Notes from the visit to the ship-tracking start-up. They sell vessel positions and must have their own satellites working before their next funding round. They need a 3U CubeSat that hears ships' AIS signals at 162 MHz and takes small pictures of the Earth, together with the deployer that carries it on the launcher and pushes it out. Three sets a year.

**Satellite**
- CubeSat Design Specification: 100 x 100 x 340.5 mm over 8.5 mm rails, nothing more than 6.5 mm outside the rail faces, 4 kg at most.
- Their software runs on PC/104 cards. Commands go by UHF at 437 MHz, data by S-band.
- 10 W of solar power with the imager facing Earth and the sun behind it; six hours of listening without sun.
- A quarter turn within a minute.
- The battery must still charge with the frame at -10 °C.
- Stowed, three separate breaks in the battery's circuit. Nothing unfolds until 30 minutes after release.

**Deployer**
- 4 kg empty, within 560 x 200 x 210 mm when closed.
- It stands on six M5 bolts, in three pairs 113.5 mm apart and 110 mm across, with two 4 mm dowels.
- 15 g along the exit axis. Exit speed 1.0 to 1.7 m/s.
- A neighbour's bracket stands beside the exit path and begins 100 mm ahead of the mouth, so whatever closes the mouth must open within that.
- The launcher gives two firing lines, each a 28 V pulse limited to 2 A, on MIL-DTL-38999 size 9 connectors. It wants a signal that the mouth has opened.
- The satellite may be 20 K warmer than the deployer.
- It is charged and checked after loading.

Parts for one set should stay under 150,000 euros. We have the usual spacecraft workshop and electronics line, plus outside suppliers for castings, mouldings, composites, sheet work, forgings and coatings.

# The design

**What the launch and the orbit ask**

At 15 g the satellite pushes with 3.8 kg x 15 x 9.81 = 560 N, forward on whatever shuts the mouth or back on whatever ejects it. In orbit the hard cases are sun from behind only, six hours of dark, and a cold battery. Three sets a year pay for no dies or moulds.

**Deployer**

1. **Two door leaves.** One door hinged beside the mouth would reach 143 mm ahead as it swings, past the neighbour's bracket. Two leaves that meet in the middle reach 81 mm: the hinge lies 11 mm ahead, and a leaf's far corner is 70 mm from it. Each has a torsion spring, 90 N mm shut and 18 N mm after 120°. Hook-and-loop pads stop and hold it.

2. **One catch for both leaves.** Two catches could release at different times and tip the satellite. A single hook meets a striker on each leaf, and a bought shape-memory pin puller holds its tail. The faces meet on a 30° ramp, whose push has an arm of 23 mm about the pivot, so the freed hook is thrown up. The puller's two circuits go to the two connectors. The unit sits on the roof; behind the rear plate its 81 mm would make the deployer at least 564 mm long.

3. **Preload with room for heat.** Four spring plungers at 42 N and the 20 N main spring press the rails with 188 N, which puts 96 N on the pin; the puller works under 220 N. At launch the satellite adds 560 N and the pusher with its spring, 0.3 kg, another 44 N. The doors then carry 792 N, so, their own mass aside, the pin sees 96 x 792 / 188 = 404 N, against 2,200 N holding. Each plunger is backed off 0.25 mm. Aluminium 426 mm long grows that much in 25 K.

4. **A long, soft spring.** It falls from 20 N to 1 N over 335 mm and gives 3.5 J; the plungers add 0.2 J. With about 4.05 kg moving, counting a third of the spring, that makes 1.35 m/s. A short, stiff spring would leave most of the travel unpushed. The pusher's runners slide in the corners, and two tabs stop it at the mouth.

5. **A case of four milled walls.** An extruded tube needs a die, and no cutter reaches pockets inside a bore 434 mm long. Bolted 6061 plates, 6 mm thick, are pocketed to a 1.5 mm skin, and right through in the far wall and the roof, where the blankets close them. That saves 1.2 kg, without which the deployer would weigh some 5.0 kg. The guides are 100.5 mm apart. Three windows under covers of 1 mm sheet give access; the service socket lies behind the last.

**Satellite**

6. **A stack on four rods.** Eight cards, the battery, an attitude deck and an imager deck thread onto M3 rods between two 7075 side frames. Two ribs clamp the cards. Spacers set the positions, so the frame screws at those decks and ribs sit in slots.

7. **Wings hinged at the rear.** With the sun behind, cells on the long faces give nothing. Two wings carry five cells each: 10 x 2.4 V x 0.5 A = 12 W. Hinged at the rear, cells that look outward when folded face the sun when open. The spring gives 47 N mm folded and 22 N mm on the stop, against about 4 N mm from the lead.

8. **Antenna rods.** A quarter wave at 162 MHz is 463 mm, longer than the body. The AIS rods are 320 mm, with loading coils on their feed board. The UHF rods are 165 mm and hinged at the front, so their tips trail on the way out. Springs give 13 N mm folded and 5 N mm open.

9. **Melted ties.** Seven release points with pin pullers would cost too much room and money. Polyethylene lines hold everything down, and a 15 ohm resistor at 7.4 V melts each with 3.7 W.

10. **Own wheels from bought motors.** Torque rods alone, about 0.2 A m² in a field of 30 µT, would take some four minutes for a quarter turn. Three 50 g flywheels at 6,100 rpm hold 9 mN m s each. With about 0.06 kg m² to turn and 2 mN m of the motor's 3, that takes some 15 s. The rods only unload the wheels. The price aim rules out a bought attitude unit; flat motors with their own bearings and a turned steel rim do the work.

11. **Four cells on insulating washers.** Receiver 1 W, computers 1 W and heater 2 W take 24 Wh in six hours. Two 18650 cells store 22 Wh, four 44 Wh. Glass-epoxy washers keep the battery off the rods. At an estimated 0.11 W/K, 2 W lifts it 18 K.

12. **Own boards only where needed.** We make the charging, power, attitude and antenna feed boards and the solar panels; computers, receiver and radios are bought.

**Leads**

They run in notches on both sides of the stack. The wings plug in outside, so a wing comes off without opening the satellite. Firing leads loop inside the release housing so that it lifts off.

**How the families are made**

- Walls, plates, decks, frames: milled 6061 or 7075, the case and the frames anodised; edge holes drilled in jigs.
- Hinge fittings: milled 7075, both lugs reamed in one block.
- Catch: 420 steel, hardened to 48 HRC, bore ground.
- Door pins, safety pin, bushes, flywheels, plungers: turned.
- Window covers, lids, side panels, battery straps, tie cleats: laser cut.
- Antenna carriers, burner blocks: milled phenolic laminate, which insulates.
- Rod rests: sintered PA12.
- Blankets: laser-cut PET film; those on the roof and the release housing are folded warm.
- Bought: main spring, puller, switches, solar cells, motors, connectors.

**Assembly and service**

1. Build and test wheels, torque rods and battery.
2. Screw the rods into the front plate; thread on the stack and tighten the nuts.
3. Fit switches and plungers to the frames; close them round the stack and end plate.
4. Fit solar panels and antennas, and plug in the inner leads while both sides are open. Fit side panels and wings; tie down.
5. Join the case walls, slide in pusher and spring, close the rear plate, and hold the pusher back with two long screws through it.
6. Load the satellite, hang the doors, fit the catch and the housing, block the catch with the safety pin, remove the long screws, set the plungers.
7. Fit the blankets. Charge through the last window, then put on the covers. Pull the safety pin once the deployer is on the launcher.

**Check against the brief**

- CubeSat envelope: to be tested; the highest screw heads stand 6.45 mm outside the rail faces, which leaves only 0.05 mm for tolerances. The wing's laminate alone varies by some 0.16 mm, so the 2 mm tie cleat under them must get thinner.
- Satellite mass: not shown; 3.8 of 4 kg is a budget, and the pieces must be summed and weighed.
- PC/104 cards: met, eight of 90.2 x 95.9 mm.
- UHF and AIS links: to be tested; matching parts are trimmed on the first satellite. S-band: to be tested. All three link budgets must be worked out first.
- Pictures: to be tested; the 5 MP camera's focus is still to be set.
- 10 W: not shown; from the cells' 12 W their heat and the charger's loss must still be taken off.
- Six hours without sun: to be tested; listening and heating take 24 of 44 Wh, but the wheels, the idle radio and the converters draw on the rest. Their sum, still to be made, may reach 20 / 6 = 3.3 W.
- Quarter turn: met, about 15 of 60 s.
- Charging at -10 °C: to be tested; the estimate is +8 °C, and charging is barred below 0 °C. Above 0.2 W/K it needs a stronger heater.
- Three breaks: met, two switches in the plus lead and one in the return.
- 30 minutes' delay: to be tested; the timer that arms the burn supply isn't in the model yet.
- Empty deployer: 4 kg not shown. 3.5 kg was budgeted, and the pieces' volumes come to about 3.8 kg: case 2.1, doors with hinges 0.5, release unit 0.4, pusher and spring 0.3, blankets, covers and fasteners 0.5. A skin behind the far wall's and roof's pockets (530 cm² x 0.15 cm x 2.7 g/cm³ = 0.21 kg) and milled window covers in place of sheet (3 x 0.077 = 0.23 kg) would make it about 4.2 kg. With only 0.2 kg to spare on rounded figures, the pieces must be added up exactly and the deployer must be weighed.
- Closed size: met, about 500 x 172 x 182 mm of 560 x 200 x 210.
- Launcher bolts, dowels, connectors: met, six M5 threads 113.5 and 110 mm apart, two 4 mm holes, two size 9 receptacles.
- 15 g: to be tested as a whole; the pin has ample margin, but the case, with its open pockets, must be recalculated before the design is released.
- Exit speed: met, 1.35 m/s within 1.0 to 1.7; losing a third of the energy still leaves 1.1 m/s.
- Opening room: met, 81 of 100 mm.
- Opening signal: met, a switch behind each leaf.
- 20 K: met, room for 25 K.
- Charging after loading: met, through the 90 x 73 mm window and the wing's opening.
- 150,000 euros: not costed; quotes are needed before release. Tool-free processes, own wheels and boards, and PET blankets serve it.

Weak spots that stay open: one catch and one pin hold both leaves, which the launch provider must be asked about. On the ground a false release could throw 3.8 kg at someone, so a removable pin through the housing blocks the catch until the deployer is on the launcher. Lock wire through its tip keeps it in. Plain holes in the blanket would mean drawing the pin to fit it, so the blanket has slots, open below, that slip over the pin. A pin left in would keep the doors shut in orbit; it still needs a streamer and a line in the launch checklist. The wings have no latch, only their springs; a turn loads these with some 0.15 N mm. PET stands less heat than polyimide; how hot the launcher gets must be asked. The charger's control loops are still to be proved. They could overcharge the lithium cells and start a fire, so they must be proved on a dummy load before any cell is connected, and the battery's protection must be shown to cut off the charge without them.

design.py (build123d, millimetres) builds the pieces and their assembly, and ends with product, the parts list, where each made piece names the folder of its shop programs. Its other words: bodies: what moves as one, the first standing still; joins: how the copies of a body hold; joints: a tree, each at 0 in the pose drawn; stops: copies that meet at the end of a range; springs: their two ends; cables: drawn only; order: each copy with the way it comes from, and how far; show: about six seconds of the product at work; stands: false if it is held, hung or bolted down; mounted: what a wall, door or bench holds; beside: lies by the product; edge: stands at a table's edge; part_of: the larger machine; yearly: how many are made in a year; spec: the ratings, loads, sizes and flows of such a product; drives: what moves each axis. Part 1 of 4:

FILE: design.py
import math
from functools import cache

from build123d import *


# x runs from the mouth to the rear. Heights count from the axis of the bore.


def about(size, middle=0):
    return middle - size / 2, middle + size / 2


def grid(du, dv, middle=(0, 0)):
    return [(u, v) for u in about(du, middle[0]) for v in about(dv, middle[1])]


CLEAR = {1.6: 1.8, 2: 2.4, 2.5: 2.9, 3: 3.4, 4: 4.5}  # clearance holes, by thread

# Case
FOIL = 0.5  # a blanket's thickness
CASE, CASE_L, WALL, REAR_T = 128, 434, 6, 8
OUT, IN = CASE / 2, CASE / 2 - WALL
SKIN = 1.5  # left under the lightening pockets; those in the far wall and the roof go right through
BORE = 100.5  # CubeSat Design Specification: guides for 100 mm rails
GUIDE = (45.5, 48.5)  # each guide rib, from the middle of its wall
LEAD_IN, LEAD_IN_ANGLE = 1.5, 30  # the guides' chamfer at the mouth
LEAD_IN_L = LEAD_IN / math.tan(math.radians(LEAD_IN_ANGLE))
UNIT = 113.5
WINDOW, WINDOW_R = (90, 73), 4
WINDOW_X = [68 + UNIT * k for k in range(3)]
WEB_X, WEB_Z = [x + UNIT / 2 for x in WINDOW_X], 25
COVER_HOLES = (53, 91)
SEAM = OUT - WALL / 2
SEAM_X = [31 + 53.5 * k for k in range(8)]
SEAMS = [(x, s * SEAM) for x in SEAM_X for s in (-1, 1)]
ODD_SEAM_X = 281  # one more screw in the lower seam, under the last window
DOWEL_X, DOWEL_D = (16, 420), 2.5
DOWEL_SLOT = 4  # a side wall's front dowel places it, and its rear one lies in a slot of this length
TIGHT, EASY = -0.02, 0.05  # on a dowel's size, for the hole that grips it and for one that it slides in
NOTCH_W, NOTCH_D = 6.4, 3.2
EDGE_BREAK = 0.3  # walls, rear plate and door leaves have their edges broken on the mill; they are drawn sharp
REAR_SCREWS = [(s * SEAM, z) for s in (-1, 1) for z in (-46, 0, 46)] + [(y, s * SEAM) for s in (-1, 1) for y in (-25, 25)]
MOUNTS = [(157 + UNIT * k, y) for k in range(3) for y in (-55, 55)]
MOUNT_FOOT, MOUNT_H = ((-15, 7), about(12)), 1.5  # a foot at each bolt stands on the launcher, clear of the blanket
SHEAR_PINS, SHEAR_PIN_D = [(x - 9, y) for x, y in (MOUNTS[0], MOUNTS[-1])], 4  # for the launcher's two dowels
GROOVE_X, GROOVE_W = 8.5, 16  # the pusher's tabs run here
SNAPS = [(21, 42.5), (379, 51.5)]
PAD_X, PAD_H, PAD_T, PAD_SCREW = (5, 22), 65, 6, 22
BRACKET_AT, BRACKET_T = (229, 53), 4

# Window covers and port cover
COVER_T, COVER_PLAY, COVER_TABS = 1, 1, (102, 64)
COVER_SCREW, COVER_HEAD = (3, 5), 1.65  # while a cover is off, its screws stand on it, head down
INSERT_D, INSERT_L, INSERT_SUNK, INSERT_HOLE = 3.65, 4, 0.2, 5.2  # DIN 8140 B, M3 x 1.5 d: one coil of the wire insert grips a cover's screw
INSERTS = [p for x in WINDOW_X for p in grid(*COVER_HOLES, (x, 0))]
PORT, PORT_AT, PORT_SCREWS, PORT_T, PORT_SPIGOT = (16, 30), (281, 14.5), 21, 4.5, (7.6, 6.6, 2.5)
PORT_SCREW = (2, 7, 2.4)  # a captive screw's size, length and threaded end
PORT_RELIEF = (3, 2.5)  # under the port cover, diameter and depth: a screw leaves one thread before it meets the other
COVERS_AT = [(612, 349, 3.5), (643, 235, 17.5), (656, 134.5, 8.5)]
PORT_COVER_AT = (714, 68, 115)

# Doors; a hinge's pieces count from its axis
HINGE_X, HINGE_Y, DOOR_SWING = -11, -70, 120
LEAF_X, LEAF_Y, LEAF_H, LEAF_SKIN = (-13, -1), (-61.5, -1), 124, 2.5
RECESS_Z, RECESS_L, RECESS_DEPTH = (17, 27), 5, 1.6  # two in each leaf's hinged edge
ARM_Z, ARM_H, ARM_T, ARM_L, BARREL_R = 47, 12, 8, 48, 7
ARM_SCREWS = (22, 40)
TAB_L, TAB_T, TAPE = 20, 3, 1
FORK_X, FORK_FACE, FORK_FOOT, LUG = (11, 22), -1.5, 33.5, 5.5
FORK_SCREWS = (40, 53)
BUSH_D, BUSH_L, PIN_D, END_PLAY = 6, 12.4, 4, 0.1
CLIP_GROOVE, PIN_DIMPLE = (3.2, 0.65), (3.1, 2)  # the groove: DIN 6799
CLIP = dict(outer=7, thickness=0.6, mouth=2.7)
DOOR_SPRING = dict(wire=1, radius=4.5, coils=9.75, leg=15, bend=2.5, preload=150)  # 90 N mm shut, 18 N mm open
SPRING_GAP = 11
DOOR_SPRING_Z = BUSH_L / 2 + 0.2 - ARM_Z
GRIP = BUSH_L + 2 * (END_PLAY + LUG)
STRIKER_Y, STRIKER_W, STRIKER_X, STRIKER_Z, STRIKER_SCREW = -19, 34, -22, (55, 71.5), 10
STUD_D, STUD_L, STUD_Z = 11, 19, 65.5
STUD_THREAD, STUD_RELIEF, STUD_SOCKET = (4, 7.5), (3, 1.5), (5, 12)

# Release unit
HOUSING_X, HOUSING_W, HOUSING_TOP, HOUSING_WALL, HOUSING_BACK = (-3, 78), 89, 116, 2, 4
NOSE_X, NOSE_W, NOSE_Z = -33, 44, 73
FLANGE_W, FLANGE_T = 114, 3
HOUSING_SCREWS = [(x, y) for x in (12, 66) for y in (-52.5, 52.5)]
PLUG_Y, PLUG_Z, PLUG_D = 21, 86.5, 15
PLUG_HOLES = 18.3  # MIL-DTL-38999, shell 9, square flange
PIVOT, CATCH_W, CATCH_SWING, TAIL = (12, 78), 14, 15, (22, 2)
HOOK_T, HOOK_Z, RAMP_Z, RAMP = 7, 66.5, 68.5, 30  # the hook and the strikers meet on a ramp
RAMP_RUN = math.tan(math.radians(RAMP))
STOP_Z = PIVOT[1] + TAIL[1] * math.cos(math.radians(CATCH_SWING)) - TAIL[0] * math.sin(math.radians(CATCH_SWING))
CRADLE_X, CRADLE_W, CRADLE_T, BULKHEAD_T, CHEEK = (-1, 42), 41, 4, 5, 13
CRADLE_SCREWS = [(x, y) for x in (11, 26) for y in (-16.75, 16.75)]
PULL_D, PULL_STROKE, PULL_REACH, PULLER_D, PULLER_L, PULLER_SCREW = 4, 6, 12, 27, 30, 17
PULL_Z = PIVOT[1] + TAIL[1] - PULL_D / 2
SAFETY_AT, SAFETY_D, RESET_D = (-14, 87.2), 4.2, 6  # holes for a pin that blocks the catch on the ground and, under the blanket, for the puller's reset tool
SAFETY_PIN, SAFETY_HEAD, SAFETY_SLOT, SAFETY_PIN_AT = (4, 56), (10, 4), 6, (714, 40)  # the pin is drawn beside the deployer, as it is for flight
CATCH_SPRING = dict(wire=0.5, outer=4, active_coils=10, free_length=19, fitted_length=13.5)
CATCH_SPRING_AT = (2.5, 65.5)
SWITCH_L, SWITCH_W, SWITCH_H, SWITCH_TRAVEL, BUTTON = 13.3, 5.3, 6.5, 1.5, 0.5
SWITCH_HOLES = [(-5, v) for v in about(8.3, (SWITCH_L - SWITCH_W) / 2)]  # long-stroke microswitch: it trips 6.4 from its holes, and is held at 5.5
DOOR_SWITCH_Y = 25

# Satellite frame: 3U of the CubeSat Design Specification
SAT, SAT_L, RAIL, FOOT, WEB = 100, 340.5, 8.5, 7, 1.5

# Pusher
STROKE = 335
PUSHER_FOOT, PUSHER_T, PUSHER_W, PUSHER_TAB = 3, 8, 99.6, (8, 61.5)
RUNNER, RUNNER_END, RUNNER_PLAY, REBATE, RUNNER_SCREW, ADJUSTER = 15, 426, 0.2, 2, 38.5, 42.5
# The adjusters are spring plungers, run up solid and backed off a quarter turn: 42 N each, and room for 25 K between satellite and case.
# With the main spring the rails bear 188 N, which puts 96 N on the release pin
ADJUSTER_D, ADJUSTER_L, ADJUSTER_PIN, BACK_OFF = 6, 20, 2.7, 0.25
HOLD_BACKS = [(0, z) for z in about(108)]  # two M3 x 100 screws hold the cocked pusher to the rear plate until the doors are latched, and are then taken out
SEAT_D, SEAT_DEPTH = 88.5, 6
SPRING_X = SAT_L + PUSHER_FOOT + PUSHER_T - SEAT_DEPTH
MAIN_SPRING = dict(wire=2.5, outer=87.5, active_coils=10, free_length=450, fitted_length=CASE_L + SEAT_DEPTH - SPRING_X)

# Blankets. A flap is a chain of (fold in degrees, flat length, from, to along the fold); they lie smooth
FOLD_R, SKIRT_ANGLE = 2, 75
TOP_X, VENT_D = (81.5, 456), 9
TOP_FLAPS = [("-Y", OUT, [(SKIRT_ANGLE, 27, TOP_X[0], 368)]), ("-Y", OUT, [(SKIRT_ANGLE, 17, 389, TOP_X[1])]), ("+Y", OUT, [(90, 122, TOP_X[0], CASE_L + REAR_T)])]
PINHOLES, PINHOLE_D = [(123 + 50 * k, y) for k in range(6) for y in about(55)], 1
SKIRT_SLIT, SPARE_HOLE, SPARE_HOLE_D = (369, -61), (248, 60), 3  # a relief cut ends the long skirt; one more hole lies beside the bracket
SEAM_TAPE_W, SEAM_TAPE_T = 18, 0.1  # covers the seam along each edge of the top
HOOD_DROP, HOOD_SLOPE, HOOD_ANGLE = 30, 22.5, 50
HOOD_SIDE = [(90, 1, *HOUSING_X), (0, HOOD_DROP, -5.5, 81), (-HOOD_ANGLE, HOOD_SLOPE, 3, 81)]
HOOD_FLAPS = [
    ("-Y", HOUSING_W / 2, HOOD_SIDE + [(HOOD_ANGLE, 13, 15, 81), (0, 24, 30, 81)]),
    ("+Y", HOUSING_W / 2, HOOD_SIDE + [(HOOD_ANGLE, 122, 15, 81)]),
    ("+X", HOUSING_X[1], [(90, 1, *about(HOUSING_W)), (0, 47, *about(HOUSING_W + 3))]),
    ("-X", -HOUSING_X[0], [(90, 40, -HOUSING_W / 2, -26)]),
    ("-X", -HOUSING_X[0], [(90, 40, 26, HOUSING_W / 2)]),
]
HOOD_SLIT, SLIT_W, SLIT_END = (24, 24), 1.2, 3.5  # a relief cut runs back from the nose's far corner to a round end
TOP_HOLES = [(VENT_D, MOUNTS), (CLEAR[4], [BRACKET_AT]), (SPARE_HOLE_D, [SPARE_HOLE]), (SLIT_END, [SKIRT_SLIT])]
NOSE_TOP = (NOSE_X, HOUSING_X[0] - 0.3)
NOSE_FLAPS = [(way, NOSE_W / 2, [(90, 40, NOSE_X, -7)]) for way in ("-Y", "+Y")] + [("-X", -NOSE_X, [(90, 40, *about(NOSE_W))])]
LOWER_OUTLINE = [(13, 66), (13, -113), (4, -113), (4, -180), (13, -180), (13, -201), (367, -201), (367, -209), (394, -209), (394, -96), (367, -96), (367, -78),
                 (452, -78), (452, -158), (572, -158), (572, -141), (594, -141), (594, -66), (635, -66), (635, 66), (594, 66), (594, 102), (452, 102), (452, 66)]
SIDE_LINER = [(24, -67), (24, -113), (21, -113), (21, -180), (26, -180), (26, -191), (370, -191), (370, -182), (374, -182), (374, -108), (356, -108), (356, -67)]
REAR_LINER = [(445, 56), (445, -67), (463, -67), (463, -118), (470, -118), (470, -143), (569, -143), (569, -72), (583, -72), (583, -55), (622, -55), (622, 55), (583, 55), (583, 90), (463, 90), (463, 56)]
LINER_VENTS, LINER_VENT_D = [(485 + 35 * i, 35 * j - 120) for i in range(3) for j in range(6)] + [(605, 35 * j) for j in (-1, 0, 1)], 1.5
SOCKETS = [(23, -191), (383, -197)]
SHORT_TAPE, LONG_TAPE, WIDE_TAPE, HOOD_TAPE, FORK_TAPE, TAB_TAPE = (44, 12), (72, 12), (64, 17), (35, 15), (22, 9.5), (11, 8.5)

# Stack
CARD, CARD_T, CARD_GAP = (90.2, 95.9), 1.6, 15.24  # PC/104
RODS, ROD_HOLE, SPACER_D = [(-40, -42.86), (40, -42.86), (-36.2, 42.86), (37.47, 42.86)], 3.2, 5  # PC/104 hole pattern
BUS, BUS_Z = (66, 10.16), 39.05  # CubeSat Kit bus: headers H1 and H2 side by side, each 2 x 26 at 2.54
BUS_Y = (RODS[2][0] + RODS[3][0]) / 2  # midway between the two rods beside them
CHANNEL_Y, CHANNEL_Z = 39, (-24, -4)  # the harness runs in a notch on each side
RIB, RIB_T, RIB_WEB, RIB_OPENING = (93, 94), 6, 4, (68, 72)
IMAGER_BAY, WHEEL_BAY, ROD_BAY, FIRST_GAP, LAST_GAP = 45, 50, 16, 5, 8
BATTERY_T, BATTERY_LID, BATTERY_FLOOR = 22.5, 1.5, 2
# The battery hangs on the rods between eight glass-epoxy washers, and touches no other metal: it loses 0.11 W/K, so its 2 W heater lifts it 18 K over the frame
ISOLATOR_D, ISOLATOR_T, ISOLATOR_SLEEVE, ISOLATOR_HOLE = 6.5, 2, (4.2, 3), 4.4
IMAGER_X = FOOT + RIB_T + IMAGER_BAY
DECK_X = IMAGER_X + RIB_T + WHEEL_BAY
BATTERY_X = DECK_X + RIB_T + ROD_BAY + ISOLATOR_T
BATTERY_END = BATTERY_X + BATTERY_LID + BATTERY_T
MID_RIB_X = BATTERY_END + ISOLATOR_T
CARD_X = [MID_RIB_X + RIB_T + FIRST_GAP + k * (CARD_T + CARD_GAP) for k in range(8)]
END_RIB_X, END_X = CARD_X[-1] + CARD_T + LAST_GAP, SAT_L - FOOT - RIB_T
STATIONS = [x + RIB_T / 2 for x in (FOOT, IMAGER_X, DECK_X, MID_RIB_X, END_RIB_X, END_X)]
FRAME_SCREW, PANEL_SCREW, SIDE_SCREW, BAR_W = 22, 36, 32, 8
STACKED, FLOAT, SLOT_SEAT = STATIONS[1:5], 0.8, 1.5  # the spacers place the decks and both ribs, so their screws sit in slots
FRAME_SCREWS = [(x, y) for x in STATIONS if x not in STACKED for y in about(2 * FRAME_SCREW)]
SLOT_SCREWS = [(x, y) for x in STACKED for y in about(2 * FRAME_SCREW)]
PANEL_SCREWS = [(x, y) for x in STATIONS[:-1] for y in about(2 * PANEL_SCREW)]
SIDE_SCREWS = [(x, z) for x in STATIONS[:-1] for z in about(2 * SIDE_SCREW)]
ROD_L = 305  # the nuts stand behind the end rib, so the cards are clamped between two ribs that the frames hold
LEAD_HOLE, LEAD_BORE, FEED_HOLE, FEED_BORE, BOND = 4.5, 2.5, 4, 1.3, 0.05
PORT_Y, PORT_ROWS = 36, (-30, -17, -4, 9, 22)  # the mouths of the cards' side connectors
PORT_X = [x + CARD_T + 2.5 for x in CARD_X]
PLUNGER, PLUNGER_D, COLLAR = RIB[1] / 2 - SWITCH_W / 2, 2.6, (4, 1.5)
SWITCH_X = SAT_L - FOOT - SWITCH_TRAVEL - COLLAR[1] - BUTTON

# Payload and sensors
CAMERA_AT, CAMERA, LENS, CAMERA_HOLES, BAFFLE_D = (-16, 0), (36, 14), (22, 24), 28, 26
PATCH_AT, PATCH, PATCH_HOLES = (21, 0), (38, 3.5), 31
SUN_FRONT, SUN_REAR, COMPASS_AT, SENSOR, SENSOR_HOLES = (-16, 27), (0, 0), (18, 20), (24, 14, 5), 18

# Attitude unit
WHEEL_CASE, WHEEL_CASE_H, WHEEL_FLOOR, WHEEL_LID, WHEEL_HOLES, WHEEL_FEET = 46, 14, 2.5, 1, 39, 31
FLYWHEEL_D, FLYWHEEL_W, FLYWHEEL_RIM, FLYWHEEL_WEB, FLYWHEEL_Z = 42, 6.5, 8, 1.5, 3.2  # 50 g, 1.4e-5 kg m2: 9 mN m s at 6100 rpm
HUB_D, HUB_L = 8, 3.6
SET_SCREW_Z = FLYWHEEL_W + HUB_L / 2
MOTOR_D, MOTOR_L, MOTOR_PILOT, MOTOR_SHAFT = 26, 10.4, 8, 2
MOTOR_HOLES = [(10 * math.cos(math.radians(a)), 10 * math.sin(math.radians(a))) for a in (90, 210, 330)]
X_WHEEL, Y_WHEEL, Z_WHEEL = (12, -10), (-10, -12), (8, 20)  # where each housing's base meets its axis
WHEEL_SCREWS = [(Y_WHEEL[0] - WHEEL_CASE_H / 2, v) for v in about(WHEEL_FEET, Y_WHEEL[1])] + [(u, Z_WHEEL[1] + WHEEL_CASE_H / 2) for u in about(WHEEL_FEET, Z_WHEEL[0])]
CORE_D, CORE_L, WINDING, SADDLE, CORE_H = 5.7, 62, (11, 49), (12, 6, 15), 10
X_TORQUER, Y_TORQUER, Z_TORQUER = (12, -38), (8, 30), (-32, 0)
SADDLES = [(Y_TORQUER[0] + u, Y_TORQUER[1]) for u in about(CORE_L - SADDLE[1])] + [(Z_TORQUER[0], Z_TORQUER[1] + v) for v in about(CORE_L - SADDLE[1])]

# Battery: four 18650 cells, two in series and two in parallel
CELL_D, CELL_L, CELL_PITCH, STRAP_T, STRAP_W, HEATER_T = 18.4, 65, 18.6, 0.3, 8, 0.3
CELL_PAD = (70, 50, 2.5)  # squeezed to 1.8
BATTERY_LEADS, TAP_LEAD, HEATER_LEAD = [(-CELL_PITCH, -33.6), (CELL_PITCH, -33.6)], (0, 33.4), (0, -20)

# Panels and wings
PANEL_X, PANEL_W, SIDE_T = (7, 322), 82, 1.5
SOLAR, CROP, TAB, TAB_PITCH = (40, 80, 0.4), 13.5, (5.5, 6), 22
LEDGE, TAB_LOOP = (1.3, 0.25), 0.7  # a cell's front contact lies bare of glass here; the height of each tab's relief loop
FOIL_TAB = 0.1
PANEL_CELLS, WING_CELLS = (24, 78, 124, 178, 224, 270), (17, 63, 109, 183, 229)  # where each cell begins
PANEL_LEAD, PANEL_NOTCH = (314, -10), (17.5, 24)  # the notch clears a UHF antenna's hinge
LEG = 1.25  # from a hinge's axis to the face that a spring's leg bears on
WING_SPRING = dict(wire=0.8, radius=1.8, coils=21.75, leg=10, bend=LEG + 0.4, preload=170)  # 47 N mm folded, 22 N mm on the stop; the lead resists with about 4
SMALL_SPRING = dict(wire=0.5, radius=1.5, coils=12.75, leg=10, bend=LEG + 0.25, preload=150)  # the antennas': 13 N mm folded, 5 N mm on the stop
WING_SPRING_L, SPRING_L = [(spring["coils"] + 1) * spring["wire"] for spring in (WING_SPRING, SMALL_SPRING)]
KNUCKLE, WING_PIN, HINGE_PIN, UNFOLD = 2.5, 2.5, 2, 90
WING_AXIS, WING_X, WING_END = (END_X + LEG, -51.5), 3.5, 4.5
WING_IN = WING_AXIS[1] + LEG
WING_OUT = WING_IN - CARD_T
WING_LUGS, WING_KNUCKLES, WING_BASE_SCREWS, LEAF_SCREWS = (18, 29), (10, 17.8), [(-41, -25), (-41, 25)], [(WING_AXIS[0] - 8.2, z) for z in (-32, 32)]
CLAMP_X, CLAMP_W, CLAMP_T, CLAMP_SCREWS = (304, 324), 38, 4.4, [(308.5, -14), (308.5, 14)]
EYELETS = [(STATIONS[-2], v) for v in about(2 * SIDE_SCREW)]
WING_LEAD, LEAD_RISE, LEAD_WAY, LEAD_NOTCH = 317, 2.65, (15, 3.1), 6  # the lead's joints, its height on the wing, and its ways under the clamp and through the hinge
WING_PLUG, WING_PLUG_AT = (24, 8, 6), (-26, 0)
CLEAT_AT, CLEAT_T, BURNER_AT, TIE_HOLE = (158, -21.5), 2, (169.5, -17.5), (174.5, -16)
BURNER, BURNER_BASE, BURNER_HOLES, RIM_T = (5, 29, 2.1), 1, 25, 0.5  # CubeSat Design Specification: the screws' heads stay within 6.5 of the rails
# Two round shoulders take a wing's tie, 25 N at most. The resistor lies on a floor between them and stands 0.2 proud, so a quarter of that presses the tie on it
SHOULDER_L, SHOULDER_R, BED, BED_FLOOR = 10, 1, (2.1, 14), 0.5
RESISTOR, RESISTOR_WIRE, RESISTOR_SPAN = (1.8, 3.4), 0.45, 13  # a film resistor of 0.03 J/K: 3.7 W, of which its bed takes 0.3, melt a tie in 3 s
BURNER_RISE = BED_FLOOR + RESISTOR[0] / 2
TIE_ANCHOR, CLINCH_D = (TIE_HOLE[0] + 6, TIE_HOLE[1]), 4.2  # on the side panel: a washer clamps the tie's end
TIP_X, TIP_Z, TIP_BURNER_Y = 6, -24, -35  # one more tie joins both wings' tips across the front plate
REST, RESTS = (5, 2.6), [(x, v) for x in (10.5, 90, TIE_HOLE[0], 250) for v in about(75)]  # the ties squeeze these pads to 2.25
BURNER_PADS = [(x, BURNER_AT[1] + BURNER[1] / 2 + 5) for x in about(3.5, BURNER_AT[0])]
SOCKET_T, SOCKET_TAIL, SOCKET_SCREWS = 3.5, (5, 6), 12

# Antennas: two dipoles, the UHF one at the front and the AIS one at the rear. The UHF rods' tips trail as the satellite leaves, so they cannot catch in the case.
# A carrier and a feed board are drawn as they sit at the rear, with y = 0 on the rod
ANTENNA_AXIS, ANTENNA_Y, ANTENNA_D, ANTENNA_RISE = (335.5, 53.5), 8.5, 1.5, 0.85
UHF_L, AIS_L = 165, 320  # with root and feed wire, a quarter wave at 437 MHz; coils on their feed board load the AIS arms to 162 MHz
ROOT_L, ROOT_W, ROOT_KNUCKLE, ROOT_SHELF, ROOT_SOCKET = 11.5, 6.5, 4.5, 3.3, 6
ROOT_R, ROOT_STOP = 2, (-1.5, 2.5)  # the knuckle turns 0.5 clear of the slot's back; only the flat beyond this corner lands on it
SLOT_W, SLOT_FLOOR, SIDE_PLAY, CARRIER_LUG, CARRIER_FOOT, WAY_W = 12, 49.5, 0.2, 3, 3, 2.4
SLOT = (-ROOT_W / 2 - SIDE_PLAY, SLOT_W - ROOT_W / 2 - SIDE_PLAY)
CARRIER_ENDS, CARRIER_SCREWS = (SLOT[0] - CARRIER_LUG, SLOT[1] + CARRIER_LUG), [(y, 38) for y in about(10, sum(SLOT) / 2)]
SLEEVE_D, WASHER = 4, (2.7, 6, 0.5)  # a steel sleeve takes each screw's clamping force past the laminate
PIVOT_HEAD, PIVOT_GROOVE, SMALL_CLIP = (3.5, 1), (1.5, 0.45), dict(outer=4, thickness=0.4, mouth=1.28)  # the groove: DIN 6799
PIVOT_GRIP = SLOT_W + 2 * CARRIER_LUG + END_PLAY
FEED_Z, FEED_WIRE_HOLE, FEED_BOARD, FEED_SCREWS, FEED_SOCKET = 43.5, 0.6, (about(92), (-8, 6)), [(z, -5) for z in about(56)], (-18, -4.5)
TIE_X, ROD_H = (68, 168), ANTENNA_AXIS[1] + ANTENNA_RISE - SAT / 2 - CARD_T  # where two ties cross every rod, and the rods' height over the panel
WHIP_REST, EYE_Y, PEG_D = (5, 1, 3.2), 17, 2  # a rest's width, base and height
RESISTOR_PITCH, RESISTOR_HOLE, RESISTOR_RISE = 6, 0.8, 2.1


# ---------------------------------------------------------------- features
# A sketch across X is drawn in (y, z), across Y in (x, z), across Z in (x, y).

WAY = {"+X": (1, 0, 0), "-X": (-1, 0, 0), "+Y": (0, 1, 0), "-Y": (0, -1, 0), "+Z": (0, 0, 1), "-Z": (0, 0, -1)}
SINK = 2.24  # ISO 10642: the head's diameter over the thread's
CUT = Mode.SUBTRACT


def across(axis, at):
    return {"X": Plane.YZ.offset(at), "Y": Plane.XZ.offset(-at), "Z": Plane.XY.offset(at)}[axis]


def polar(radius, angle):
    return radius * math.cos(math.radians(angle)), radius * math.sin(math.radians(angle))


def raise_from(sketch, axis, a, b, mode):
    extrude(sketch, amount=abs(b - a), dir=Vector(WAY["+" + axis]) * math.copysign(1, b - a), mode=mode)


def slab(axis, a, b, u, v, r=0, mode=Mode.ADD, spots=((0, 0),)):
    """A rectangle over the ranges u and v, with corners of radius r, at each spot, extruded from a to b."""
    size = abs(u[1] - u[0]), abs(v[1] - v[0])
    with BuildSketch(across(axis, a)) as sketch:
        with Locations(*[(p + sum(u) / 2, q + sum(v) / 2) for p, q in spots]):
            if 2 * r >= min(size):
                SlotOverall(max(size), min(size), rotation=90 * (size[1] > size[0]))
            elif r:
                RectangleRounded(*size, r)
            else:
                Rectangle(*size)
    raise_from(sketch.sketch, axis, a, b, mode)


def pocket(axis, a, b, u, v, r=0, spots=((0, 0),)):
    slab(axis, a, b, u, v, r, CUT, spots)


def prism(axis, a, b, corners, mode=Mode.ADD):
    """An outline of corners (u, v) or (u, v, radius), extruded from a to b."""
    with BuildSketch(across(axis, a)) as sketch:
        with BuildLine():
            Polyline(*[c[:2] for c in corners], close=True)
        make_face()
        for u, v, radius in (c for c in corners if len(c) == 3):
            fillet(sketch.vertices().sort_by_distance((u, v, 0))[0], radius)
    raise_from(sketch.sketch, axis, a, b, mode)


def boss(axis, a, b, d, spots=((0, 0),), mode=Mode.ADD):
    with BuildSketch(across(axis, a)) as sketch:
        with Locations(*spots):
            Circle(d / 2)
    raise_from(sketch.sketch, axis, a, b, mode)


def holes(axis, a, b, d, spots=((0, 0),), sink=0):
    """Holes from the face at a to b; sink is the diameter of a 90 degree countersink or lead-in."""
    mouths = [Plane(across(axis, a).from_local_coords(spot), z_dir=Vector(WAY["+" + axis]) * math.copysign(1, a - b)) for spot in spots]
    with Locations(*[mouth.location for mouth in mouths]):
        down = (Align.CENTER, Align.CENTER, Align.MAX)
        Cylinder(d / 2, abs(b - a), align=down, mode=CUT)
        if sink:
            Cone(d / 2, sink / 2, (sink - d) / 2, align=down, mode=CUT)


def sunk_holes(axis, a, b, thread, spots):
    holes(axis, a, b, CLEAR[thread], spots, SINK * thread)


def turned(profile):
    """A half section of (radius, z), revolved about z."""
    with BuildSketch(Plane.XZ) as sketch:
        with BuildLine():
            Polyline(*profile, close=True)
        make_face()
    revolve(sketch.sketch, Axis.Z)


def round_roots(sketch, radius):
    """Gives the inside corners of an outline the cutter's radius."""
    edges = sketch.face().outer_wire().order_edges()
    turns = [((a % 1).cross(b % 0).Z, a @ 1) for a, b in zip(edges, [*edges[1:], edges[0]])]
    sense = math.copysign(1, sum((e @ 0).cross(e @ 0.5).Z + (e @ 0.5).cross(e @ 1).Z for e in edges))
    fillet([sketch.vertices().sort_by_distance(p)[0] for turn, p in turns if turn * sense < -0.05], radius)


def flap(way, edge, chain):
    """Folds a flap down from a sheet that lies on z = 0, at that distance from the origin."""
    axis, out = {"X": "Y", "Y": "X"}[way[1]], int(way[0] + "1")
    here, slope = Vector(edge, FOIL / 2), 0
    side = lambda point, angle, s: (out * (point.X + s * polar(FOIL / 2, 90 - angle)[0]), point.Y + s * polar(FOIL / 2, 90 - angle)[1])
    for angle, length, a, b in chain:
        radius = math.copysign(FOLD_R + FOIL / 2, angle)
        centre = here - Vector(polar(radius, 90 - slope))
        arc = [(centre + Vector(polar(radius, 90 - slope - f * angle)), slope + f * angle) for f in (0, 0.5, 1)]
        slope += angle
        here = arc[2][0] + Vector(polar(length, -slope))
        with BuildSketch(across(axis, a)) as section:
            with BuildLine():
                for s in (-1, 1):
                    if angle:
                        ThreePointArc(*[side(*p, s) for p in arc])
                    Line(side(*arc[2], s), side(here, slope, s))
                Line(side(*arc[0], -1), side(*arc[0], 1))
                Line(side(here, slope, -1), side(here, slope, 1))
            make_face()
        raise_from(section.sketch, axis, a, b, Mode.ADD)


# ---------------------------------------------------------------- standard parts and springs


@cache
def screw(standard, d, length, threaded=0):
    """A captive screw is threaded only at its end; its neck turns freely in the thread of the piece that it clamps."""
    with BuildPart() as part:
        neck = 0.35 * d if threaded else d / 2
        tip = [(0, -length), (0.38 * d, -length), (d / 2, 0.12 * d - length)] + [(d / 2, threaded - length), (neck, threaded - length)] * bool(threaded)
        if standard == "ISO4762":
            head, top = {1.6: 3, 2: 3.8, 2.5: 4.5, 3: 5.5, 4: 7}[d] / 2, d
            turned(tip + [(neck, 0), (head, 0), (head, 0.9 * d), (head - 0.08 * d, d), (0, d)])
        elif standard == "ISO7380":
            head, top = {2.5: (2.35, 1.4), 3: (2.85, 1.65)}[d]
            turned(tip + [(d / 2, 0), (head, 0), (head, 0.15 * top), (0.8 * head, 0.65 * top), (0.45 * head, top), (0, top)])
        elif standard == "ISO10642":
            top = 0
            turned(tip + [(neck, neck - SINK * d / 2), (SINK * d / 2, 0), (0, 0)])
        else:
            top = 0
            turned(tip + [(d / 2, 0), (0, 0)])
        if standard != "ROD":
            with BuildSketch(Plane.XY.offset(top)):
                RegularPolygon(0.27 * d, 6, major_radius=False)
            extrude(amount=-0.42 * d, mode=CUT)
    return part.part


@cache
def nut(d, flats, height):
    with BuildPart() as part:
        with BuildSketch():
            RegularPolygon(flats / 2, 6, major_radius=False)
            Circle(d / 2, mode=CUT)
        extrude(amount=height)
    return part.part


@cache
def ring(bore, outer, length):
    with BuildPart() as part:
        boss("Z", 0, length, outer)
        holes("Z", length, 0, bore)
    return part.part


@cache
def dowel(d, length):
    with BuildPart() as part:
        boss("Z", 0, length, d)
        chamfer(part.edges().filter_by(GeomType.CIRCLE), 0.1 * d)
    return part.part


@cache
def clip(groove, outer, thickness, mouth):
    with BuildPart() as part:  # DIN 6799
        boss("Z", 0, thickness, outer)
        holes("Z", thickness, 0, groove)
        jaw = [(0, mouth / 2), (groove / 3, mouth / 2), (0.6 * outer, 0.3 * outer)]
        prism("Z", 0, thickness, [(u, -v) for u, v in jaw] + jaw[::-1], CUT)
    return part.part


@cache
def tape(length, width, corner=0):
    with BuildPart() as part:
        slab("Z", 0, TAPE, about(length), about(width), corner)
    return part.part


def coil_spring(wire, outer, fitted_length, **_):
    return ring(outer - 2 * wire, outer, fitted_length)


@cache
def torsion_spring(wire, radius, coils, leg, bend, preload):
    """Close wound along z, right-handed, with both ends bent outward: the lower leg points to +y, the upper one to +x. Pressing them together winds the coil up."""
    knee = radius + bend
    with BuildPart() as part:
        boss("Z", 0, (coils + 1) * wire, 2 * radius + wire)
        holes("Z", (coils + 1) * wire, 0, 2 * radius - wire)
        for way, z, centre, turn in (("Y", wire / 2, (0, knee, 0), "-Z"), ("X", (coils + 0.5) * wire, (knee, 0, 0), "+Z")):
            with BuildSketch(across(way, knee)) as section:
                with Locations((bend, z)):
                    Circle(0.49 * wire)
            revolve(section.sketch, Axis(centre, WAY[turn]), 90)
            raise_from(section.sketch, way, knee, leg, Mode.ADD)
    return part.part


def make_main_spring():
    return coil_spring(**MAIN_SPRING)


def make_catch_spring():
    return coil_spring(**CATCH_SPRING)


def make_door_spring():
    return torsion_spring(**DOOR_SPRING)


# ---------------------------------------------------------------- case


def side_wall(skin=SKIN):
    """What both side walls have; the outer face looks to -y."""
    slab("Y", -OUT, -IN, (0, CASE_L), (-IN, IN))
    for s in (-1, 1):
        slab("Y", -IN, -BORE / 2, (0, CASE_L), (s * GUIDE[0], s * GUIDE[1]))
        holes("Z", s * IN, s * (IN - 7.5), 3, [(x, -SEAM) for x in SEAM_X])
        holes("Z", s * IN, s * (IN - 5), DOWEL_D + TIGHT, [(x, -SEAM) for x in DOWEL_X])
    prism("Z", -IN, IN, [(0, -BORE / 2), (LEAD_IN_L, -BORE / 2), (0, -BORE / 2 - LEAD_IN)], CUT)
    holes("X", CASE_L, CASE_L - 7.5, 3, [p for p in REAR_SCREWS if p[0] == -SEAM])
    holes("Y", -OUT, -IN, 3, [(HINGE_X + sum(FORK_X) / 2, s * z) for s in (-1, 1) for z in FORK_SCREWS])
    pocket("Y", -IN, skin - OUT, (358, 424), (1.5, 40), 6, [(0, 0), (0, -41.5)])


@cache
def make_window_wall():
    with BuildPart() as wall:
        side_wall()
        pocket("Y", -OUT, -IN, about(WINDOW[0]), about(WINDOW[1]), WINDOW_R, [(x, 0) for x in WINDOW_X])
        holes("Y", -OUT, -OUT + INSERT_HOLE, INSERT_D, INSERTS)
        pocket("Y", -OUT, -OUT + 0.6, about(16), (-8, 16), 8, [(x, WEB_Z) for x in WEB_X[:2]])
        holes("Y", -OUT + 0.6, -IN, 2.5, [(x, WEB_Z) for x in WEB_X[:2]], SINK * 2.5)
        holes("Y", -OUT, -IN, 3, [(WEB_X[2], WEB_Z), *SNAPS, *[(sum(PAD_X) / 2, s * PAD_SCREW) for s in (-1, 1)]])
        holes("Z", -IN, 7.5 - IN, 3, [(ODD_SEAM_X, -SEAM)])
    return wall.part


@cache
def make_far_wall():
    with BuildPart() as wall:
        side_wall(0)
        pocket("Y", -IN, -OUT, about(UNIT - 3), (1.5, 43), 6, [(x + 3, z) for x in WINDOW_X for z in (0, -44.5)])
    return wall.part


def edge_notches(axis, face, floor, spots):
    """Counterbores that open to the edge; their screw holes are cut separately."""
    outward = lambda w: w + math.copysign(NOTCH_W / 2, w)
    if sides := [(outward(u), v) for u, v in spots if abs(u) == SEAM]:
        pocket(axis, face, floor, about(2 * NOTCH_W), about(NOTCH_W), NOTCH_W / 2, sides)
    pocket(axis, face, floor, about(NOTCH_W), about(2 * NOTCH_W), NOTCH_W / 2, [(u, outward(v)) for u, v in spots if abs(v) == SEAM])


def lid_wall(first_bay, seams, skin=SKIN):
    """What the top and the bottom wall have; the outer face looks to +z."""
    slab("Z", IN, OUT, (0, CASE_L), (-OUT, OUT))
    for s in (-1, 1):
        slab("Z", BORE / 2, IN, (0, CASE_L), (s * GUIDE[0], s * GUIDE[1]))
        pocket("Z", IN, OUT - skin, (0, 80), (s * 10.5, s * 43), 6, [(12 + 83 * k, 0) for k in range(first_bay, 5)])
    prism("Y", -IN, IN, [(0, BORE / 2), (LEAD_IN_L, BORE / 2), (0, BORE / 2 + LEAD_IN)], CUT)
    pocket("Z", IN, OUT - SKIN, (GROOVE_X, CASE_L + 10), about(GROOVE_W), 3.5)
    edge_notches("Z", OUT, OUT - NOTCH_D, seams)
    holes("Z", OUT, IN, CLEAR[3], seams)
    front, rear = [[(x, s * SEAM) for s in (-1, 1)] for x in DOWEL_X]
    holes("Z", OUT, IN, DOWEL_D + EASY, front)
    pocket("Z", OUT, IN, about(DOWEL_SLOT), about(DOWEL_D + EASY), DOWEL_D, rear)
    holes("X", CASE_L, CASE_L - 7.5, 3, [p for p in REAR_SCREWS if p[1] == SEAM])


@cache
def make_top_wall():
    with BuildPart() as wall:
        lid_wall(1, SEAMS, 0)
        holes("Z", OUT, IN, 5, MOUNTS)  # lifting points
        holes("Z", OUT, IN, 3, CRADLE_SCREWS + HOUSING_SCREWS)
        holes("Z", OUT, IN, 2, [(LEAF_X[1] + BUTTON - u, s * (DOOR_SWITCH_Y + v)) for u, v in SWITCH_HOLES for s in (-1, 1)])
        holes("Z", OUT, IN, 4, [BRACKET_AT])
    return wall.part


@cache
def make_bottom_wall():
    with BuildPart() as wall:
        lid_wall(0, SEAMS + [(ODD_SEAM_X, SEAM)])
        slab("Z", OUT, OUT + MOUNT_H, *MOUNT_FOOT, 6, spots=MOUNTS)
        holes("Z", OUT + MOUNT_H, IN, 5, MOUNTS)
        holes("Z", OUT + MOUNT_H, IN, SHEAR_PIN_D, SHEAR_PINS)
    return wall.part


@cache
def make_rear_plate():
    with BuildPart() as plate:
        slab("X", 0, REAR_T, (-OUT, OUT), (-OUT, OUT))
        boss("X", 0, SEAT_DEPTH, SEAT_D, mode=CUT)
        holes("X", REAR_T, SEAT_DEPTH, 50)  # lets the air out during ascent
        edge_notches("X", REAR_T, REAR_T - NOTCH_D, REAR_SCREWS)
        holes("X", REAR_T, 0, CLEAR[3], REAR_SCREWS + HOLD_BACKS)
        holes("X", REAR_T, 0, ADJUSTER_D, grid(2 * ADJUSTER, 2 * ADJUSTER))
    return plate.part


@cache
def make_adjuster():
    """Origin on the tip of its pin, which is drawn as one with the body"""
    r, end = ADJUSTER_D / 2, BACK_OFF + ADJUSTER_L
    with BuildPart() as adjuster:
        turned([(0, 0), (ADJUSTER_PIN / 2, 0), (ADJUSTER_PIN / 2, BACK_OFF), (r - 0.6, BACK_OFF), (r, BACK_OFF + 0.6), (r, end), (0, end)])
        with BuildSketch(Plane.XY.offset(end)):
            RegularPolygon(r / 2, 6, major_radius=False)
        extrude(amount=-2.5, mode=CUT)
    return adjuster.part


@cache
def make_blanket_pad():
    with BuildPart() as pad:
        slab("Z", 0, PAD_T, about(PAD_X[1] - PAD_X[0]), about(PAD_H), 1)
        sunk_holes("Z", PAD_T, 0, 3, [(0, s * PAD_SCREW) for s in (-1, 1)])
    return pad.part


@cache
def make_harness_bracket():
    """Carries the launcher's firing harness, and clamps the top blanket under its foot."""
    with BuildPart() as bracket:
        prism("Z", 0, BRACKET_T, [(-7, -7, 6), (14, -7), (14, 7), (-7, 7, 6)])
        slab("Z", BRACKET_T, 27, (11, 14), (-7, 7))
        holes("Z", BRACKET_T, 0, CLEAR[4])
        holes("X", 11, 14, 2.5, [(0, 22)])
        holes("X", 11, 14, 7, [(0, 12.5)])
    return bracket.part


@cache
def make_window_cover():
    """A sheet on the wall's outside; two tabs reach past the window to the inserts, clear of the blanket pad and the snap stud."""
    with BuildPart() as cover:
        slab("Z", 0, COVER_T, about(WINDOW[1] - COVER_PLAY), about(WINDOW[0] - COVER_PLAY), WINDOW_R)
        slab("Z", 0, COVER_T, about(COVER_TABS[0]), about(COVER_TABS[1]), 2)
        holes("Z", COVER_T, 0, CLEAR[3], grid(*COVER_HOLES[::-1]))
    return cover.part


@cache
def make_port_cover():
    """Screws onto the service socket; the wing's opening swings past it."""
    width, length, height = PORT_SPIGOT
    with BuildPart() as cover:
        slab("Z", 0, height, about(width), about(length), 2)
        slab("Z", height, height + PORT_T, about(PORT[0] - 1.6), about(PORT[1] - 1.6), PORT[0] / 2)
        holes("Z", height + PORT_T, height, 2, [(0, v) for v in about(PORT_SCREWS)], SINK * 2)  # the thread keeps the screw captive
        holes("Z", height, height + PORT_RELIEF[1], PORT_RELIEF[0], [(0, v) for v in about(PORT_SCREWS)])
    return cover.part


@cache
def make_snap_stud():
    with BuildPart() as stud:
        turned([(0, -5), (1.5, -5), (1.5, 0), (6.5, 0), (6.5, 1), (4.6, 1.3), (4.6, 2.5), (5, 3.2), (4.5, 4), (3.4, 4), (3.2, 1.5), (2.2, 1.5), (1.8, 2.3), (0, 2.3)])
    return stud.part


@cache
def make_snap_socket():
    with BuildPart() as socket:
        turned([(1.6, -FOIL), (2, -FOIL), (2, 0), (7, 0), (7, 2.5), (6.2, 3.6), (5, 3.6), (4.7, 1), (1.6, 1)])
    return socket.part


# ---------------------------------------------------------------- doors


@cache
def make_door_leaf():
    """One shape serves both sides, turned over."""
    front, back = LEAF_X
    with BuildPart() as leaf:
        slab("X", front, back, LEAF_Y, about(LEAF_H))
        for s in (-1, 1):
            slab("X", back, 0, (-53, RAIL - SAT / 2), (s * (SAT / 2 - RAIL), s * 53), 1)  # shuts on the guides and bears on a rail
            pocket("X", front, back - LEAF_SKIN, (-26.5, 0), (s * 1.5, s * 37), 4, [(-4, 0)])
            pocket("X", front, back - LEAF_SKIN, (-58.5, -33.5), (s * 1.5, s * 37), 4)
            pocket("X", back, back - RECESS_L, (LEAF_Y[0] - 4, LEAF_Y[0] + RECESS_DEPTH), [s * z for z in RECESS_Z], RECESS_DEPTH)
            holes("X", front, front + 7.5, 3, [(HINGE_Y + y, s * ARM_Z) for y in ARM_SCREWS])
            holes("Z", s * LEAF_H / 2, s * (LEAF_H / 2 - 7), 3, [(sum(LEAF_X) / 2, STRIKER_Y + y) for y in about(2 * STRIKER_SCREW)])
        holes("Y", LEAF_Y[0], LEAF_Y[0] + 8, 1.2, [(HINGE_X + DOOR_SPRING["bend"], DOOR_SPRING_Z + DOOR_SPRING["wire"] / 2)])
    return leaf.part


@cache
def make_hinge_arm():
    """Its tab lands on the fitting's tape at the end of the swing."""
    seat, face = LEAF_X[0] - HINGE_X, FORK_FACE - 2 * TAPE
    with BuildPart() as arm:
        with BuildSketch() as outline:
            Circle(BARREL_R)
            Polygon((seat, 0), (seat, ARM_L), (seat - ARM_T, ARM_L), (seat - ARM_T, 16), (-6, 1), align=None)
            with Locations(Rot(0, 0, -DOOR_SWING) * Pos(0, face)):
                Rectangle(TAB_L, TAB_T, align=(Align.MIN, Align.MAX))
            round_roots(outline, 1.6)
        extrude(amount=ARM_H / 2, both=True)
        holes("Z", ARM_H / 2, -ARM_H / 2, BUSH_D, sink=BUSH_D + 0.6)
        holes("X", seat - ARM_T, seat, CLEAR[3], [(y, 0) for y in ARM_SCREWS])
        holes("X", seat - ARM_T, seat - ARM_T + NOTCH_D, 6.5, [(y, 0) for y in ARM_SCREWS])
    return arm.part


def fork(s, gap):
    """A hinge fitting above (s = 1) or below (s = -1) the middle; gap is the room for a spring."""
    low, high, wall = ARM_Z - BUSH_L / 2 - END_PLAY - gap, ARM_Z + BUSH_L / 2 + END_PLAY, -OUT - HINGE_Y
    slab("Z", s * FORK_FOOT, s * OUT, FORK_X, (FORK_FACE, wall))
    if gap:
        slab("Z", s * (low - LUG), s * FORK_FOOT, (FORK_X[0], PAD_X[0] - HINGE_X - 0.3), (FORK_FACE, wall))
    for z in (low - LUG, high):
        boss("Z", s * z, s * (z + LUG), 2 * BARREL_R)
        prism("Z", s * z, s * (z + LUG), [polar(BARREL_R, -55), (FORK_X[0] - 2, FORK_FACE, 4.5), (FORK_X[0], FORK_FACE), (FORK_X[0], wall), polar(BARREL_R, 85), (0, 0)])
    holes("Z", max(s * (low - LUG), s * (high + LUG)), -OUT, PIN_D, sink=PIN_D + 0.6)
    sunk_holes("Y", FORK_FACE, wall, 3, [(sum(FORK_X) / 2, s * z) for z in FORK_SCREWS])


@cache
def make_short_fitting():
    with BuildPart() as fitting:
        fork(1, 0)
    return fitting.part


@cache
def make_spring_fitting():
    with BuildPart() as fitting:
        fork(-1, SPRING_GAP)
        holes("X", FORK_X[0], FORK_X[1], 1.2, [(DOOR_SPRING["bend"], DOOR_SPRING_Z + (DOOR_SPRING["coils"] + 0.5) * DOOR_SPRING["wire"])])
    return fitting.part


def hinge_pin(grip):
    r, root, near = PIN_D / 2 - 0.03, CLIP_GROOVE[0] / 2, -grip - END_PLAY
    far, tip = near - CLIP_GROOVE[1], near - 2.1
    turned([(0, tip), (r - 0.4, tip), (r, tip + 0.4), (r, far), (root, far), (root, near), (r, near), (r, 0), (4, 0), (4, 2), (3, 3), (0, 3)])
    holes("Z", 3, 3 - PIN_DIMPLE[1], PIN_DIMPLE[0])


@cache
def make_short_pin():
    with BuildPart() as pin:
        hinge_pin(GRIP)
    return pin.part


@cache
def make_long_pin():
    with BuildPart() as pin:
        hinge_pin(GRIP + SPRING_GAP)
    return pin.part


@cache
def make_hinge_bush():
    r, z = BUSH_D / 2 + 0.015, BUSH_L / 2
    with BuildPart() as bush:
        turned([(PIN_D / 2, -z), (r - 0.3, -z), (r, 0.3 - z), (r, z - 0.3), (r - 0.3, z), (PIN_D / 2, z)])
    return bush.part

@cache
def make_striker():
    """Its lip hooks over the leaf's outer face, so that the catch's load passes its screws by."""
    low, high = STRIKER_Z
    with BuildPart() as striker:
        slab("Z", LEAF_H / 2, high, (STRIKER_X, LEAF_X[1]), about(STRIKER_W), 1)
        slab("Z", low, LEAF_H / 2, (STRIKER_X, LEAF_X[0]), about(STRIKER_W), 1)
        prism("Y", *about(STRIKER_W), [(STRIKER_X, RAMP_Z), (STRIKER_X + RAMP_RUN * (high - RAMP_Z), high), (STRIKER_X, high)], CUT)
        sunk_holes("Z", high, LEAF_H / 2, 3, [(sum(LEAF_X) / 2, y) for y in about(2 * STRIKER_SCREW)])
        holes("X", STRIKER_X, STRIKER_X + 11, 4, [(0, STUD_Z)])
    return striker.part


@cache
def make_closing_stud():
    """The closing jig screws into its end, and holds the leaf shut while the catch is set."""
    r, (d, length), (neck, relief) = STUD_D / 2, STUD_THREAD, STUD_RELIEF
    with BuildPart() as stud:
        turned([(0, -length), (d / 2 - 0.5, -length), (d / 2, 0.5 - length), (d / 2, -relief), (neck / 2, -relief), (neck / 2, 0), (r, 0), (r, STUD_L - 1), (r - 1, STUD_L), (0, STUD_L)])
        holes("Z", STUD_L, STUD_L - STUD_SOCKET[1], STUD_SOCKET[0])
    return stud.part


# ---------------------------------------------------------------- release unit


@cache
def make_release_housing():
    (front, back), side, nose = HOUSING_X, HOUSING_W / 2, NOSE_W / 2
    plan = lambda t, rear, r: [(NOSE_X + t, t - nose, r), (front + t, t - nose, 6.5), (front + t, t - side, r), (back - rear, t - side, r),
                               (back - rear, side - t, r), (front + t, side - t, r), (front + t, nose - t, 6.5), (NOSE_X + t, nose - t, r)]
    with BuildPart() as housing:
        prism("Z", OUT, HOUSING_TOP, plan(0, 0, 4))
        slab("Z", OUT, OUT + FLANGE_T, (5, back - 4), about(FLANGE_W), 3)
        prism("Z", OUT, HOUSING_TOP - HOUSING_WALL, plan(HOUSING_WALL, HOUSING_BACK, 6.5), CUT)
        pocket("Z", OUT, NOSE_Z, (NOSE_X, 5), about(FLANGE_W))  # the strikers swing under it
        holes("Z", OUT + FLANGE_T, OUT, CLEAR[3], HOUSING_SCREWS)
        holes("Y", -nose, nose, SAFETY_D, [SAFETY_AT])
        holes("X", back, back - HOUSING_BACK, RESET_D, [(0, PULL_Z)])
        for y in (-PLUG_Y, PLUG_Y):
            holes("X", back, back - HOUSING_BACK, 13, [(y, PLUG_Z)])
            holes("X", back, back - HOUSING_BACK, 2.5, grid(PLUG_HOLES, PLUG_HOLES, (y, PLUG_Z)))
    return housing.part


@cache
def make_catch_cradle():
    """Cheeks for the catch, a step that stops its tail, and a bulkhead for the pin puller. It is slid on its screws until the hook meets the strikers"""
    front, back = CRADLE_X
    with BuildPart() as cradle:
        slab("Z", OUT, OUT + CRADLE_T, (front + 0.3, back), about(CRADLE_W))
        for s in (-1, 1):
            slab("Z", OUT, PIVOT[1] + 6, about(14, PIVOT[0]), (s * (CATCH_W / 2 + 0.15), s * CHEEK))
        slab("Z", OUT, STOP_Z, (back - 11, back), about(CRADLE_W))
        slab("Z", OUT, PULL_Z + 8, (back - BULKHEAD_T, back), about(CRADLE_W))
        holes("Z", OUT + CRADLE_T, OUT, CLEAR[3], CRADLE_SCREWS)
        holes("Z", OUT + CRADLE_T, CATCH_SPRING_AT[1], 4.6, [(CATCH_SPRING_AT[0], 0)])
        holes("Y", -CHEEK, CHEEK, PIN_D + TIGHT, [PIVOT], PIN_D + 0.6)
        holes("X", back, back - BULKHEAD_T, 7, [(0, PULL_Z)], 7.6)
        holes("X", back, back - BULKHEAD_T, 3, [(y, PULL_Z) for y in about(2 * PULLER_SCREW)])
    return cradle.part


@cache
def make_catch():
    """Origin on the pivot. The ramp's push has an arm of 23 mm about it, far more than friction can hold: freed of the pin, the hook is thrown up"""
    hook, low, under = STRIKER_X - PIVOT[0], HOOK_Z - PIVOT[1], STRIKER_Z[1] + 0.5 - PIVOT[1]
    ramp = lambda z, radius: (hook + RAMP_RUN * (z + PIVOT[1] - RAMP_Z), z, radius)
    with BuildPart() as catch:
        prism("Y", *about(CATCH_W), [(hook - HOOK_T, low, 2), ramp(low, 0.5), ramp(under + 2, 2.2), (hook + 8, under + 2, 3), (hook + 12, under, 2),
                                     (5, under, 3), (9, TAIL[1], 3), TAIL, (TAIL[0], 7, 1), (-24, 7, 10), (hook - HOOK_T, 3, 3)])
        holes("Y", *about(CATCH_W), PIN_D + EASY)
        holes("Z", under, CATCH_SPRING_AT[1] + CATCH_SPRING["fitted_length"] - PIVOT[1], 5.5, [(CATCH_SPRING_AT[0] - PIVOT[0], 0)])
    return catch.part


@cache
def make_pin_puller():
    with BuildPart() as puller:  # origin on its flange
        boss("X", 0, PULLER_L, PULLER_D)
        slab("X", 0, 3, about(CRADLE_W), about(10), 5)
        boss("X", -BULKHEAD_T, 0, 6.95)
        holes("X", -BULKHEAD_T, 8 + PULL_STROKE, PULL_D + 0.06)
        holes("X", 3, 0, CLEAR[3], [(y, 0) for y in about(2 * PULLER_SCREW)])
    return puller.part


@cache
def make_release_pin():
    with BuildPart() as pin:
        boss("X", -PULL_REACH, 8, PULL_D)
    return pin.part


@cache
def make_safety_pin():
    """Drawn standing on its head. Lock wire goes through its tip."""
    (d, length), (head, height) = SAFETY_PIN, SAFETY_HEAD
    r, tip = d / 2, height + length
    with BuildPart() as pin:
        turned([(0, 0), (head / 2, 0), (head / 2, height), (r, height), (r, tip - 0.5), (r - 0.5, tip), (0, tip)])
        holes("X", *about(d), 1.5, [(0, tip - 3)])
    return pin.part


@cache
def make_switch():
    with BuildPart() as switch:  # origin where the button leaves it
        slab("Z", *about(SWITCH_W), (-SWITCH_H, 0), (-SWITCH_W / 2, SWITCH_L - SWITCH_W / 2))
        holes("X", 0, -3, 2.06)
        holes("Z", *about(SWITCH_W), 2.1, SWITCH_HOLES)
    return switch.part


@cache
def make_switch_button():
    with BuildPart() as button:  # drawn pressed
        boss("X", -3, BUTTON, 2)
    return button.part


@cache
def make_connector():
    with BuildPart() as connector:  # origin on the wall
        slab("Z", 0, 1.9, about(24.4), about(24.4), 3)
        turned([(0, -12), (6.4, -12), (6.4, 1.9), (PLUG_D / 2, 1.9), (PLUG_D / 2, 15), (6, 15), (6, 7), (0, 7)])
        sunk_holes("Z", 1.9, 0, 2.5, grid(PLUG_HOLES, PLUG_HOLES))
    return connector.part


@cache
def make_dust_cap():
    grip = PLUG_D / 2 - 0.04
    with BuildPart() as cap:
        turned([(grip, 6), (8.8, 6), (9.8, 20), (11, 20), (11, 22.5), (8.5, 22.5), (8, 16.5), (0, 16.5), (0, 15), (grip, 15)])
    return cap.part


# ---------------------------------------------------------------- pusher


@cache
def make_pusher_plate():
    """Four feet push the rails, and two tabs stop it at the mouth"""
    back, corner = PUSHER_FOOT + PUSHER_T, BORE / 2 - RUNNER_PLAY - RUNNER
    w, (tab, reach) = PUSHER_W / 2, PUSHER_TAB
    with BuildPart() as plate:
        half = [(w, w, 1), (tab / 2, w, 3.5), (tab / 2, reach, 1), (-tab / 2, reach, 1), (-tab / 2, w, 3.5), (-w, w, 1)]
        prism("X", PUSHER_FOOT, back, half + [(-u, -v, r) for u, v, r in half])
        slab("X", 0, PUSHER_FOOT, about(7.4), about(7.4), 1, spots=grid(PUSHER_W - 7.4, PUSHER_W - 7.4))
        boss("X", back, back - SEAT_DEPTH, SEAT_D, mode=CUT)
        boss("X", PUSHER_FOOT, back, 64, mode=CUT)
        pocket("X", back, back - REBATE, about(20.1), about(20.1), 1.6, grid(2 * corner + 20, 2 * corner + 20))
        sunk_holes("X", PUSHER_FOOT, back, 3, grid(2 * RUNNER_SCREW, 2 * RUNNER_SCREW))
        holes("X", back, PUSHER_FOOT, 3, HOLD_BACKS)
    return plate.part


@cache
def make_runner():
    """Slides in a corner of the bore, and carries the launch load back to an adjuster"""
    length, outer = RUNNER_END - (SAT_L + PUSHER_FOOT + PUSHER_T - REBATE), BORE / 2 - RUNNER_PLAY
    inner = outer - RUNNER
    with BuildPart() as runner:
        slab("X", 0, length, (inner, outer), (inner, outer))
        chamfer(runner.edges().filter_by(Axis.X).sort_by_distance((0, 0, 0))[0], 1)
        pocket("Z", inner, outer - 3, (13, length - 8), (inner - 6, outer - 3), 4)
        holes("X", 0, 9, 3, [(RUNNER_SCREW, RUNNER_SCREW)])
    return runner.part


# ---------------------------------------------------------------- blankets


def top_openings(thickness):
    """What is cut through the top blanket and the tapes on its seams."""
    for d, spots in TOP_HOLES:
        holes("Z", thickness, 0, d, spots)
    pocket("Z", 0, thickness, about(SLIT_W, SKIRT_SLIT[0]), (-OUT, SKIRT_SLIT[1]))


@cache
def make_top_blanket():
    with BuildPart() as blanket:
        slab("Z", 0, FOIL, TOP_X, (-OUT, OUT))
        for fold in TOP_FLAPS:
            flap(*fold)
        top_openings(FOIL)
        holes("Z", FOIL, 0, PINHOLE_D, PINHOLES)
    return blanket.part


@cache
def make_seam_tape(side):
    with BuildPart() as strip:
        slab("Z", 0, SEAM_TAPE_T, TOP_X, (side * (OUT - SEAM_TAPE_W), side * OUT))
        top_openings(SEAM_TAPE_T)
    return strip.part


@cache
def make_housing_blanket():
    with BuildPart() as blanket:
        slab("Z", 0, FOIL, HOUSING_X, about(HOUSING_W))
        for fold in HOOD_FLAPS:
            flap(*fold)
        holes("X", HOUSING_X[1] + 5, HOUSING_X[1], PLUG_D + 2, [(y, PLUG_Z - HOUSING_TOP) for y in (-PLUG_Y, PLUG_Y)])
        pocket("Z", 0, FOIL, (HOUSING_X[0], HOOD_SLIT[0]), about(SLIT_W, HOOD_SLIT[1]))
        holes("Z", FOIL, 0, SLIT_END, [HOOD_SLIT])
    return blanket.part


@cache
def make_nose_blanket():
    with BuildPart() as blanket:
        slab("Z", 0, FOIL, NOSE_TOP, about(NOSE_W))
        for fold in NOSE_FLAPS:
            flap(*fold)
        # Open below, so that the blanket slips over the safety pin
        pocket("Y", -NOSE_W, NOSE_W, about(SAFETY_SLOT, SAFETY_AT[0]), (-60, SAFETY_AT[1] - HOUSING_TOP + SAFETY_SLOT / 2), SAFETY_SLOT)
    return blanket.part


@cache
def make_lower_blanket():
    """The outer film under the case, with the side flap and the rear flap. It is cut out round the case's feet."""
    with BuildPart() as blanket:
        prism("Z", 0, FOIL, LOWER_OUTLINE)
        pocket("Z", 0, FOIL, *[(a - 1, b + 1) for a, b in MOUNT_FOOT], 7, MOUNTS)
        holes("Z", FOIL, 0, 4, SOCKETS)
    return blanket.part


@cache
def make_side_liner():
    """The side flap's inner, aluminised layers."""
    with BuildPart() as liner:
        prism("Z", 0, FOIL, SIDE_LINER)
        boss("Z", 0, FOIL, 15, SOCKETS[:1], CUT)
    return liner.part
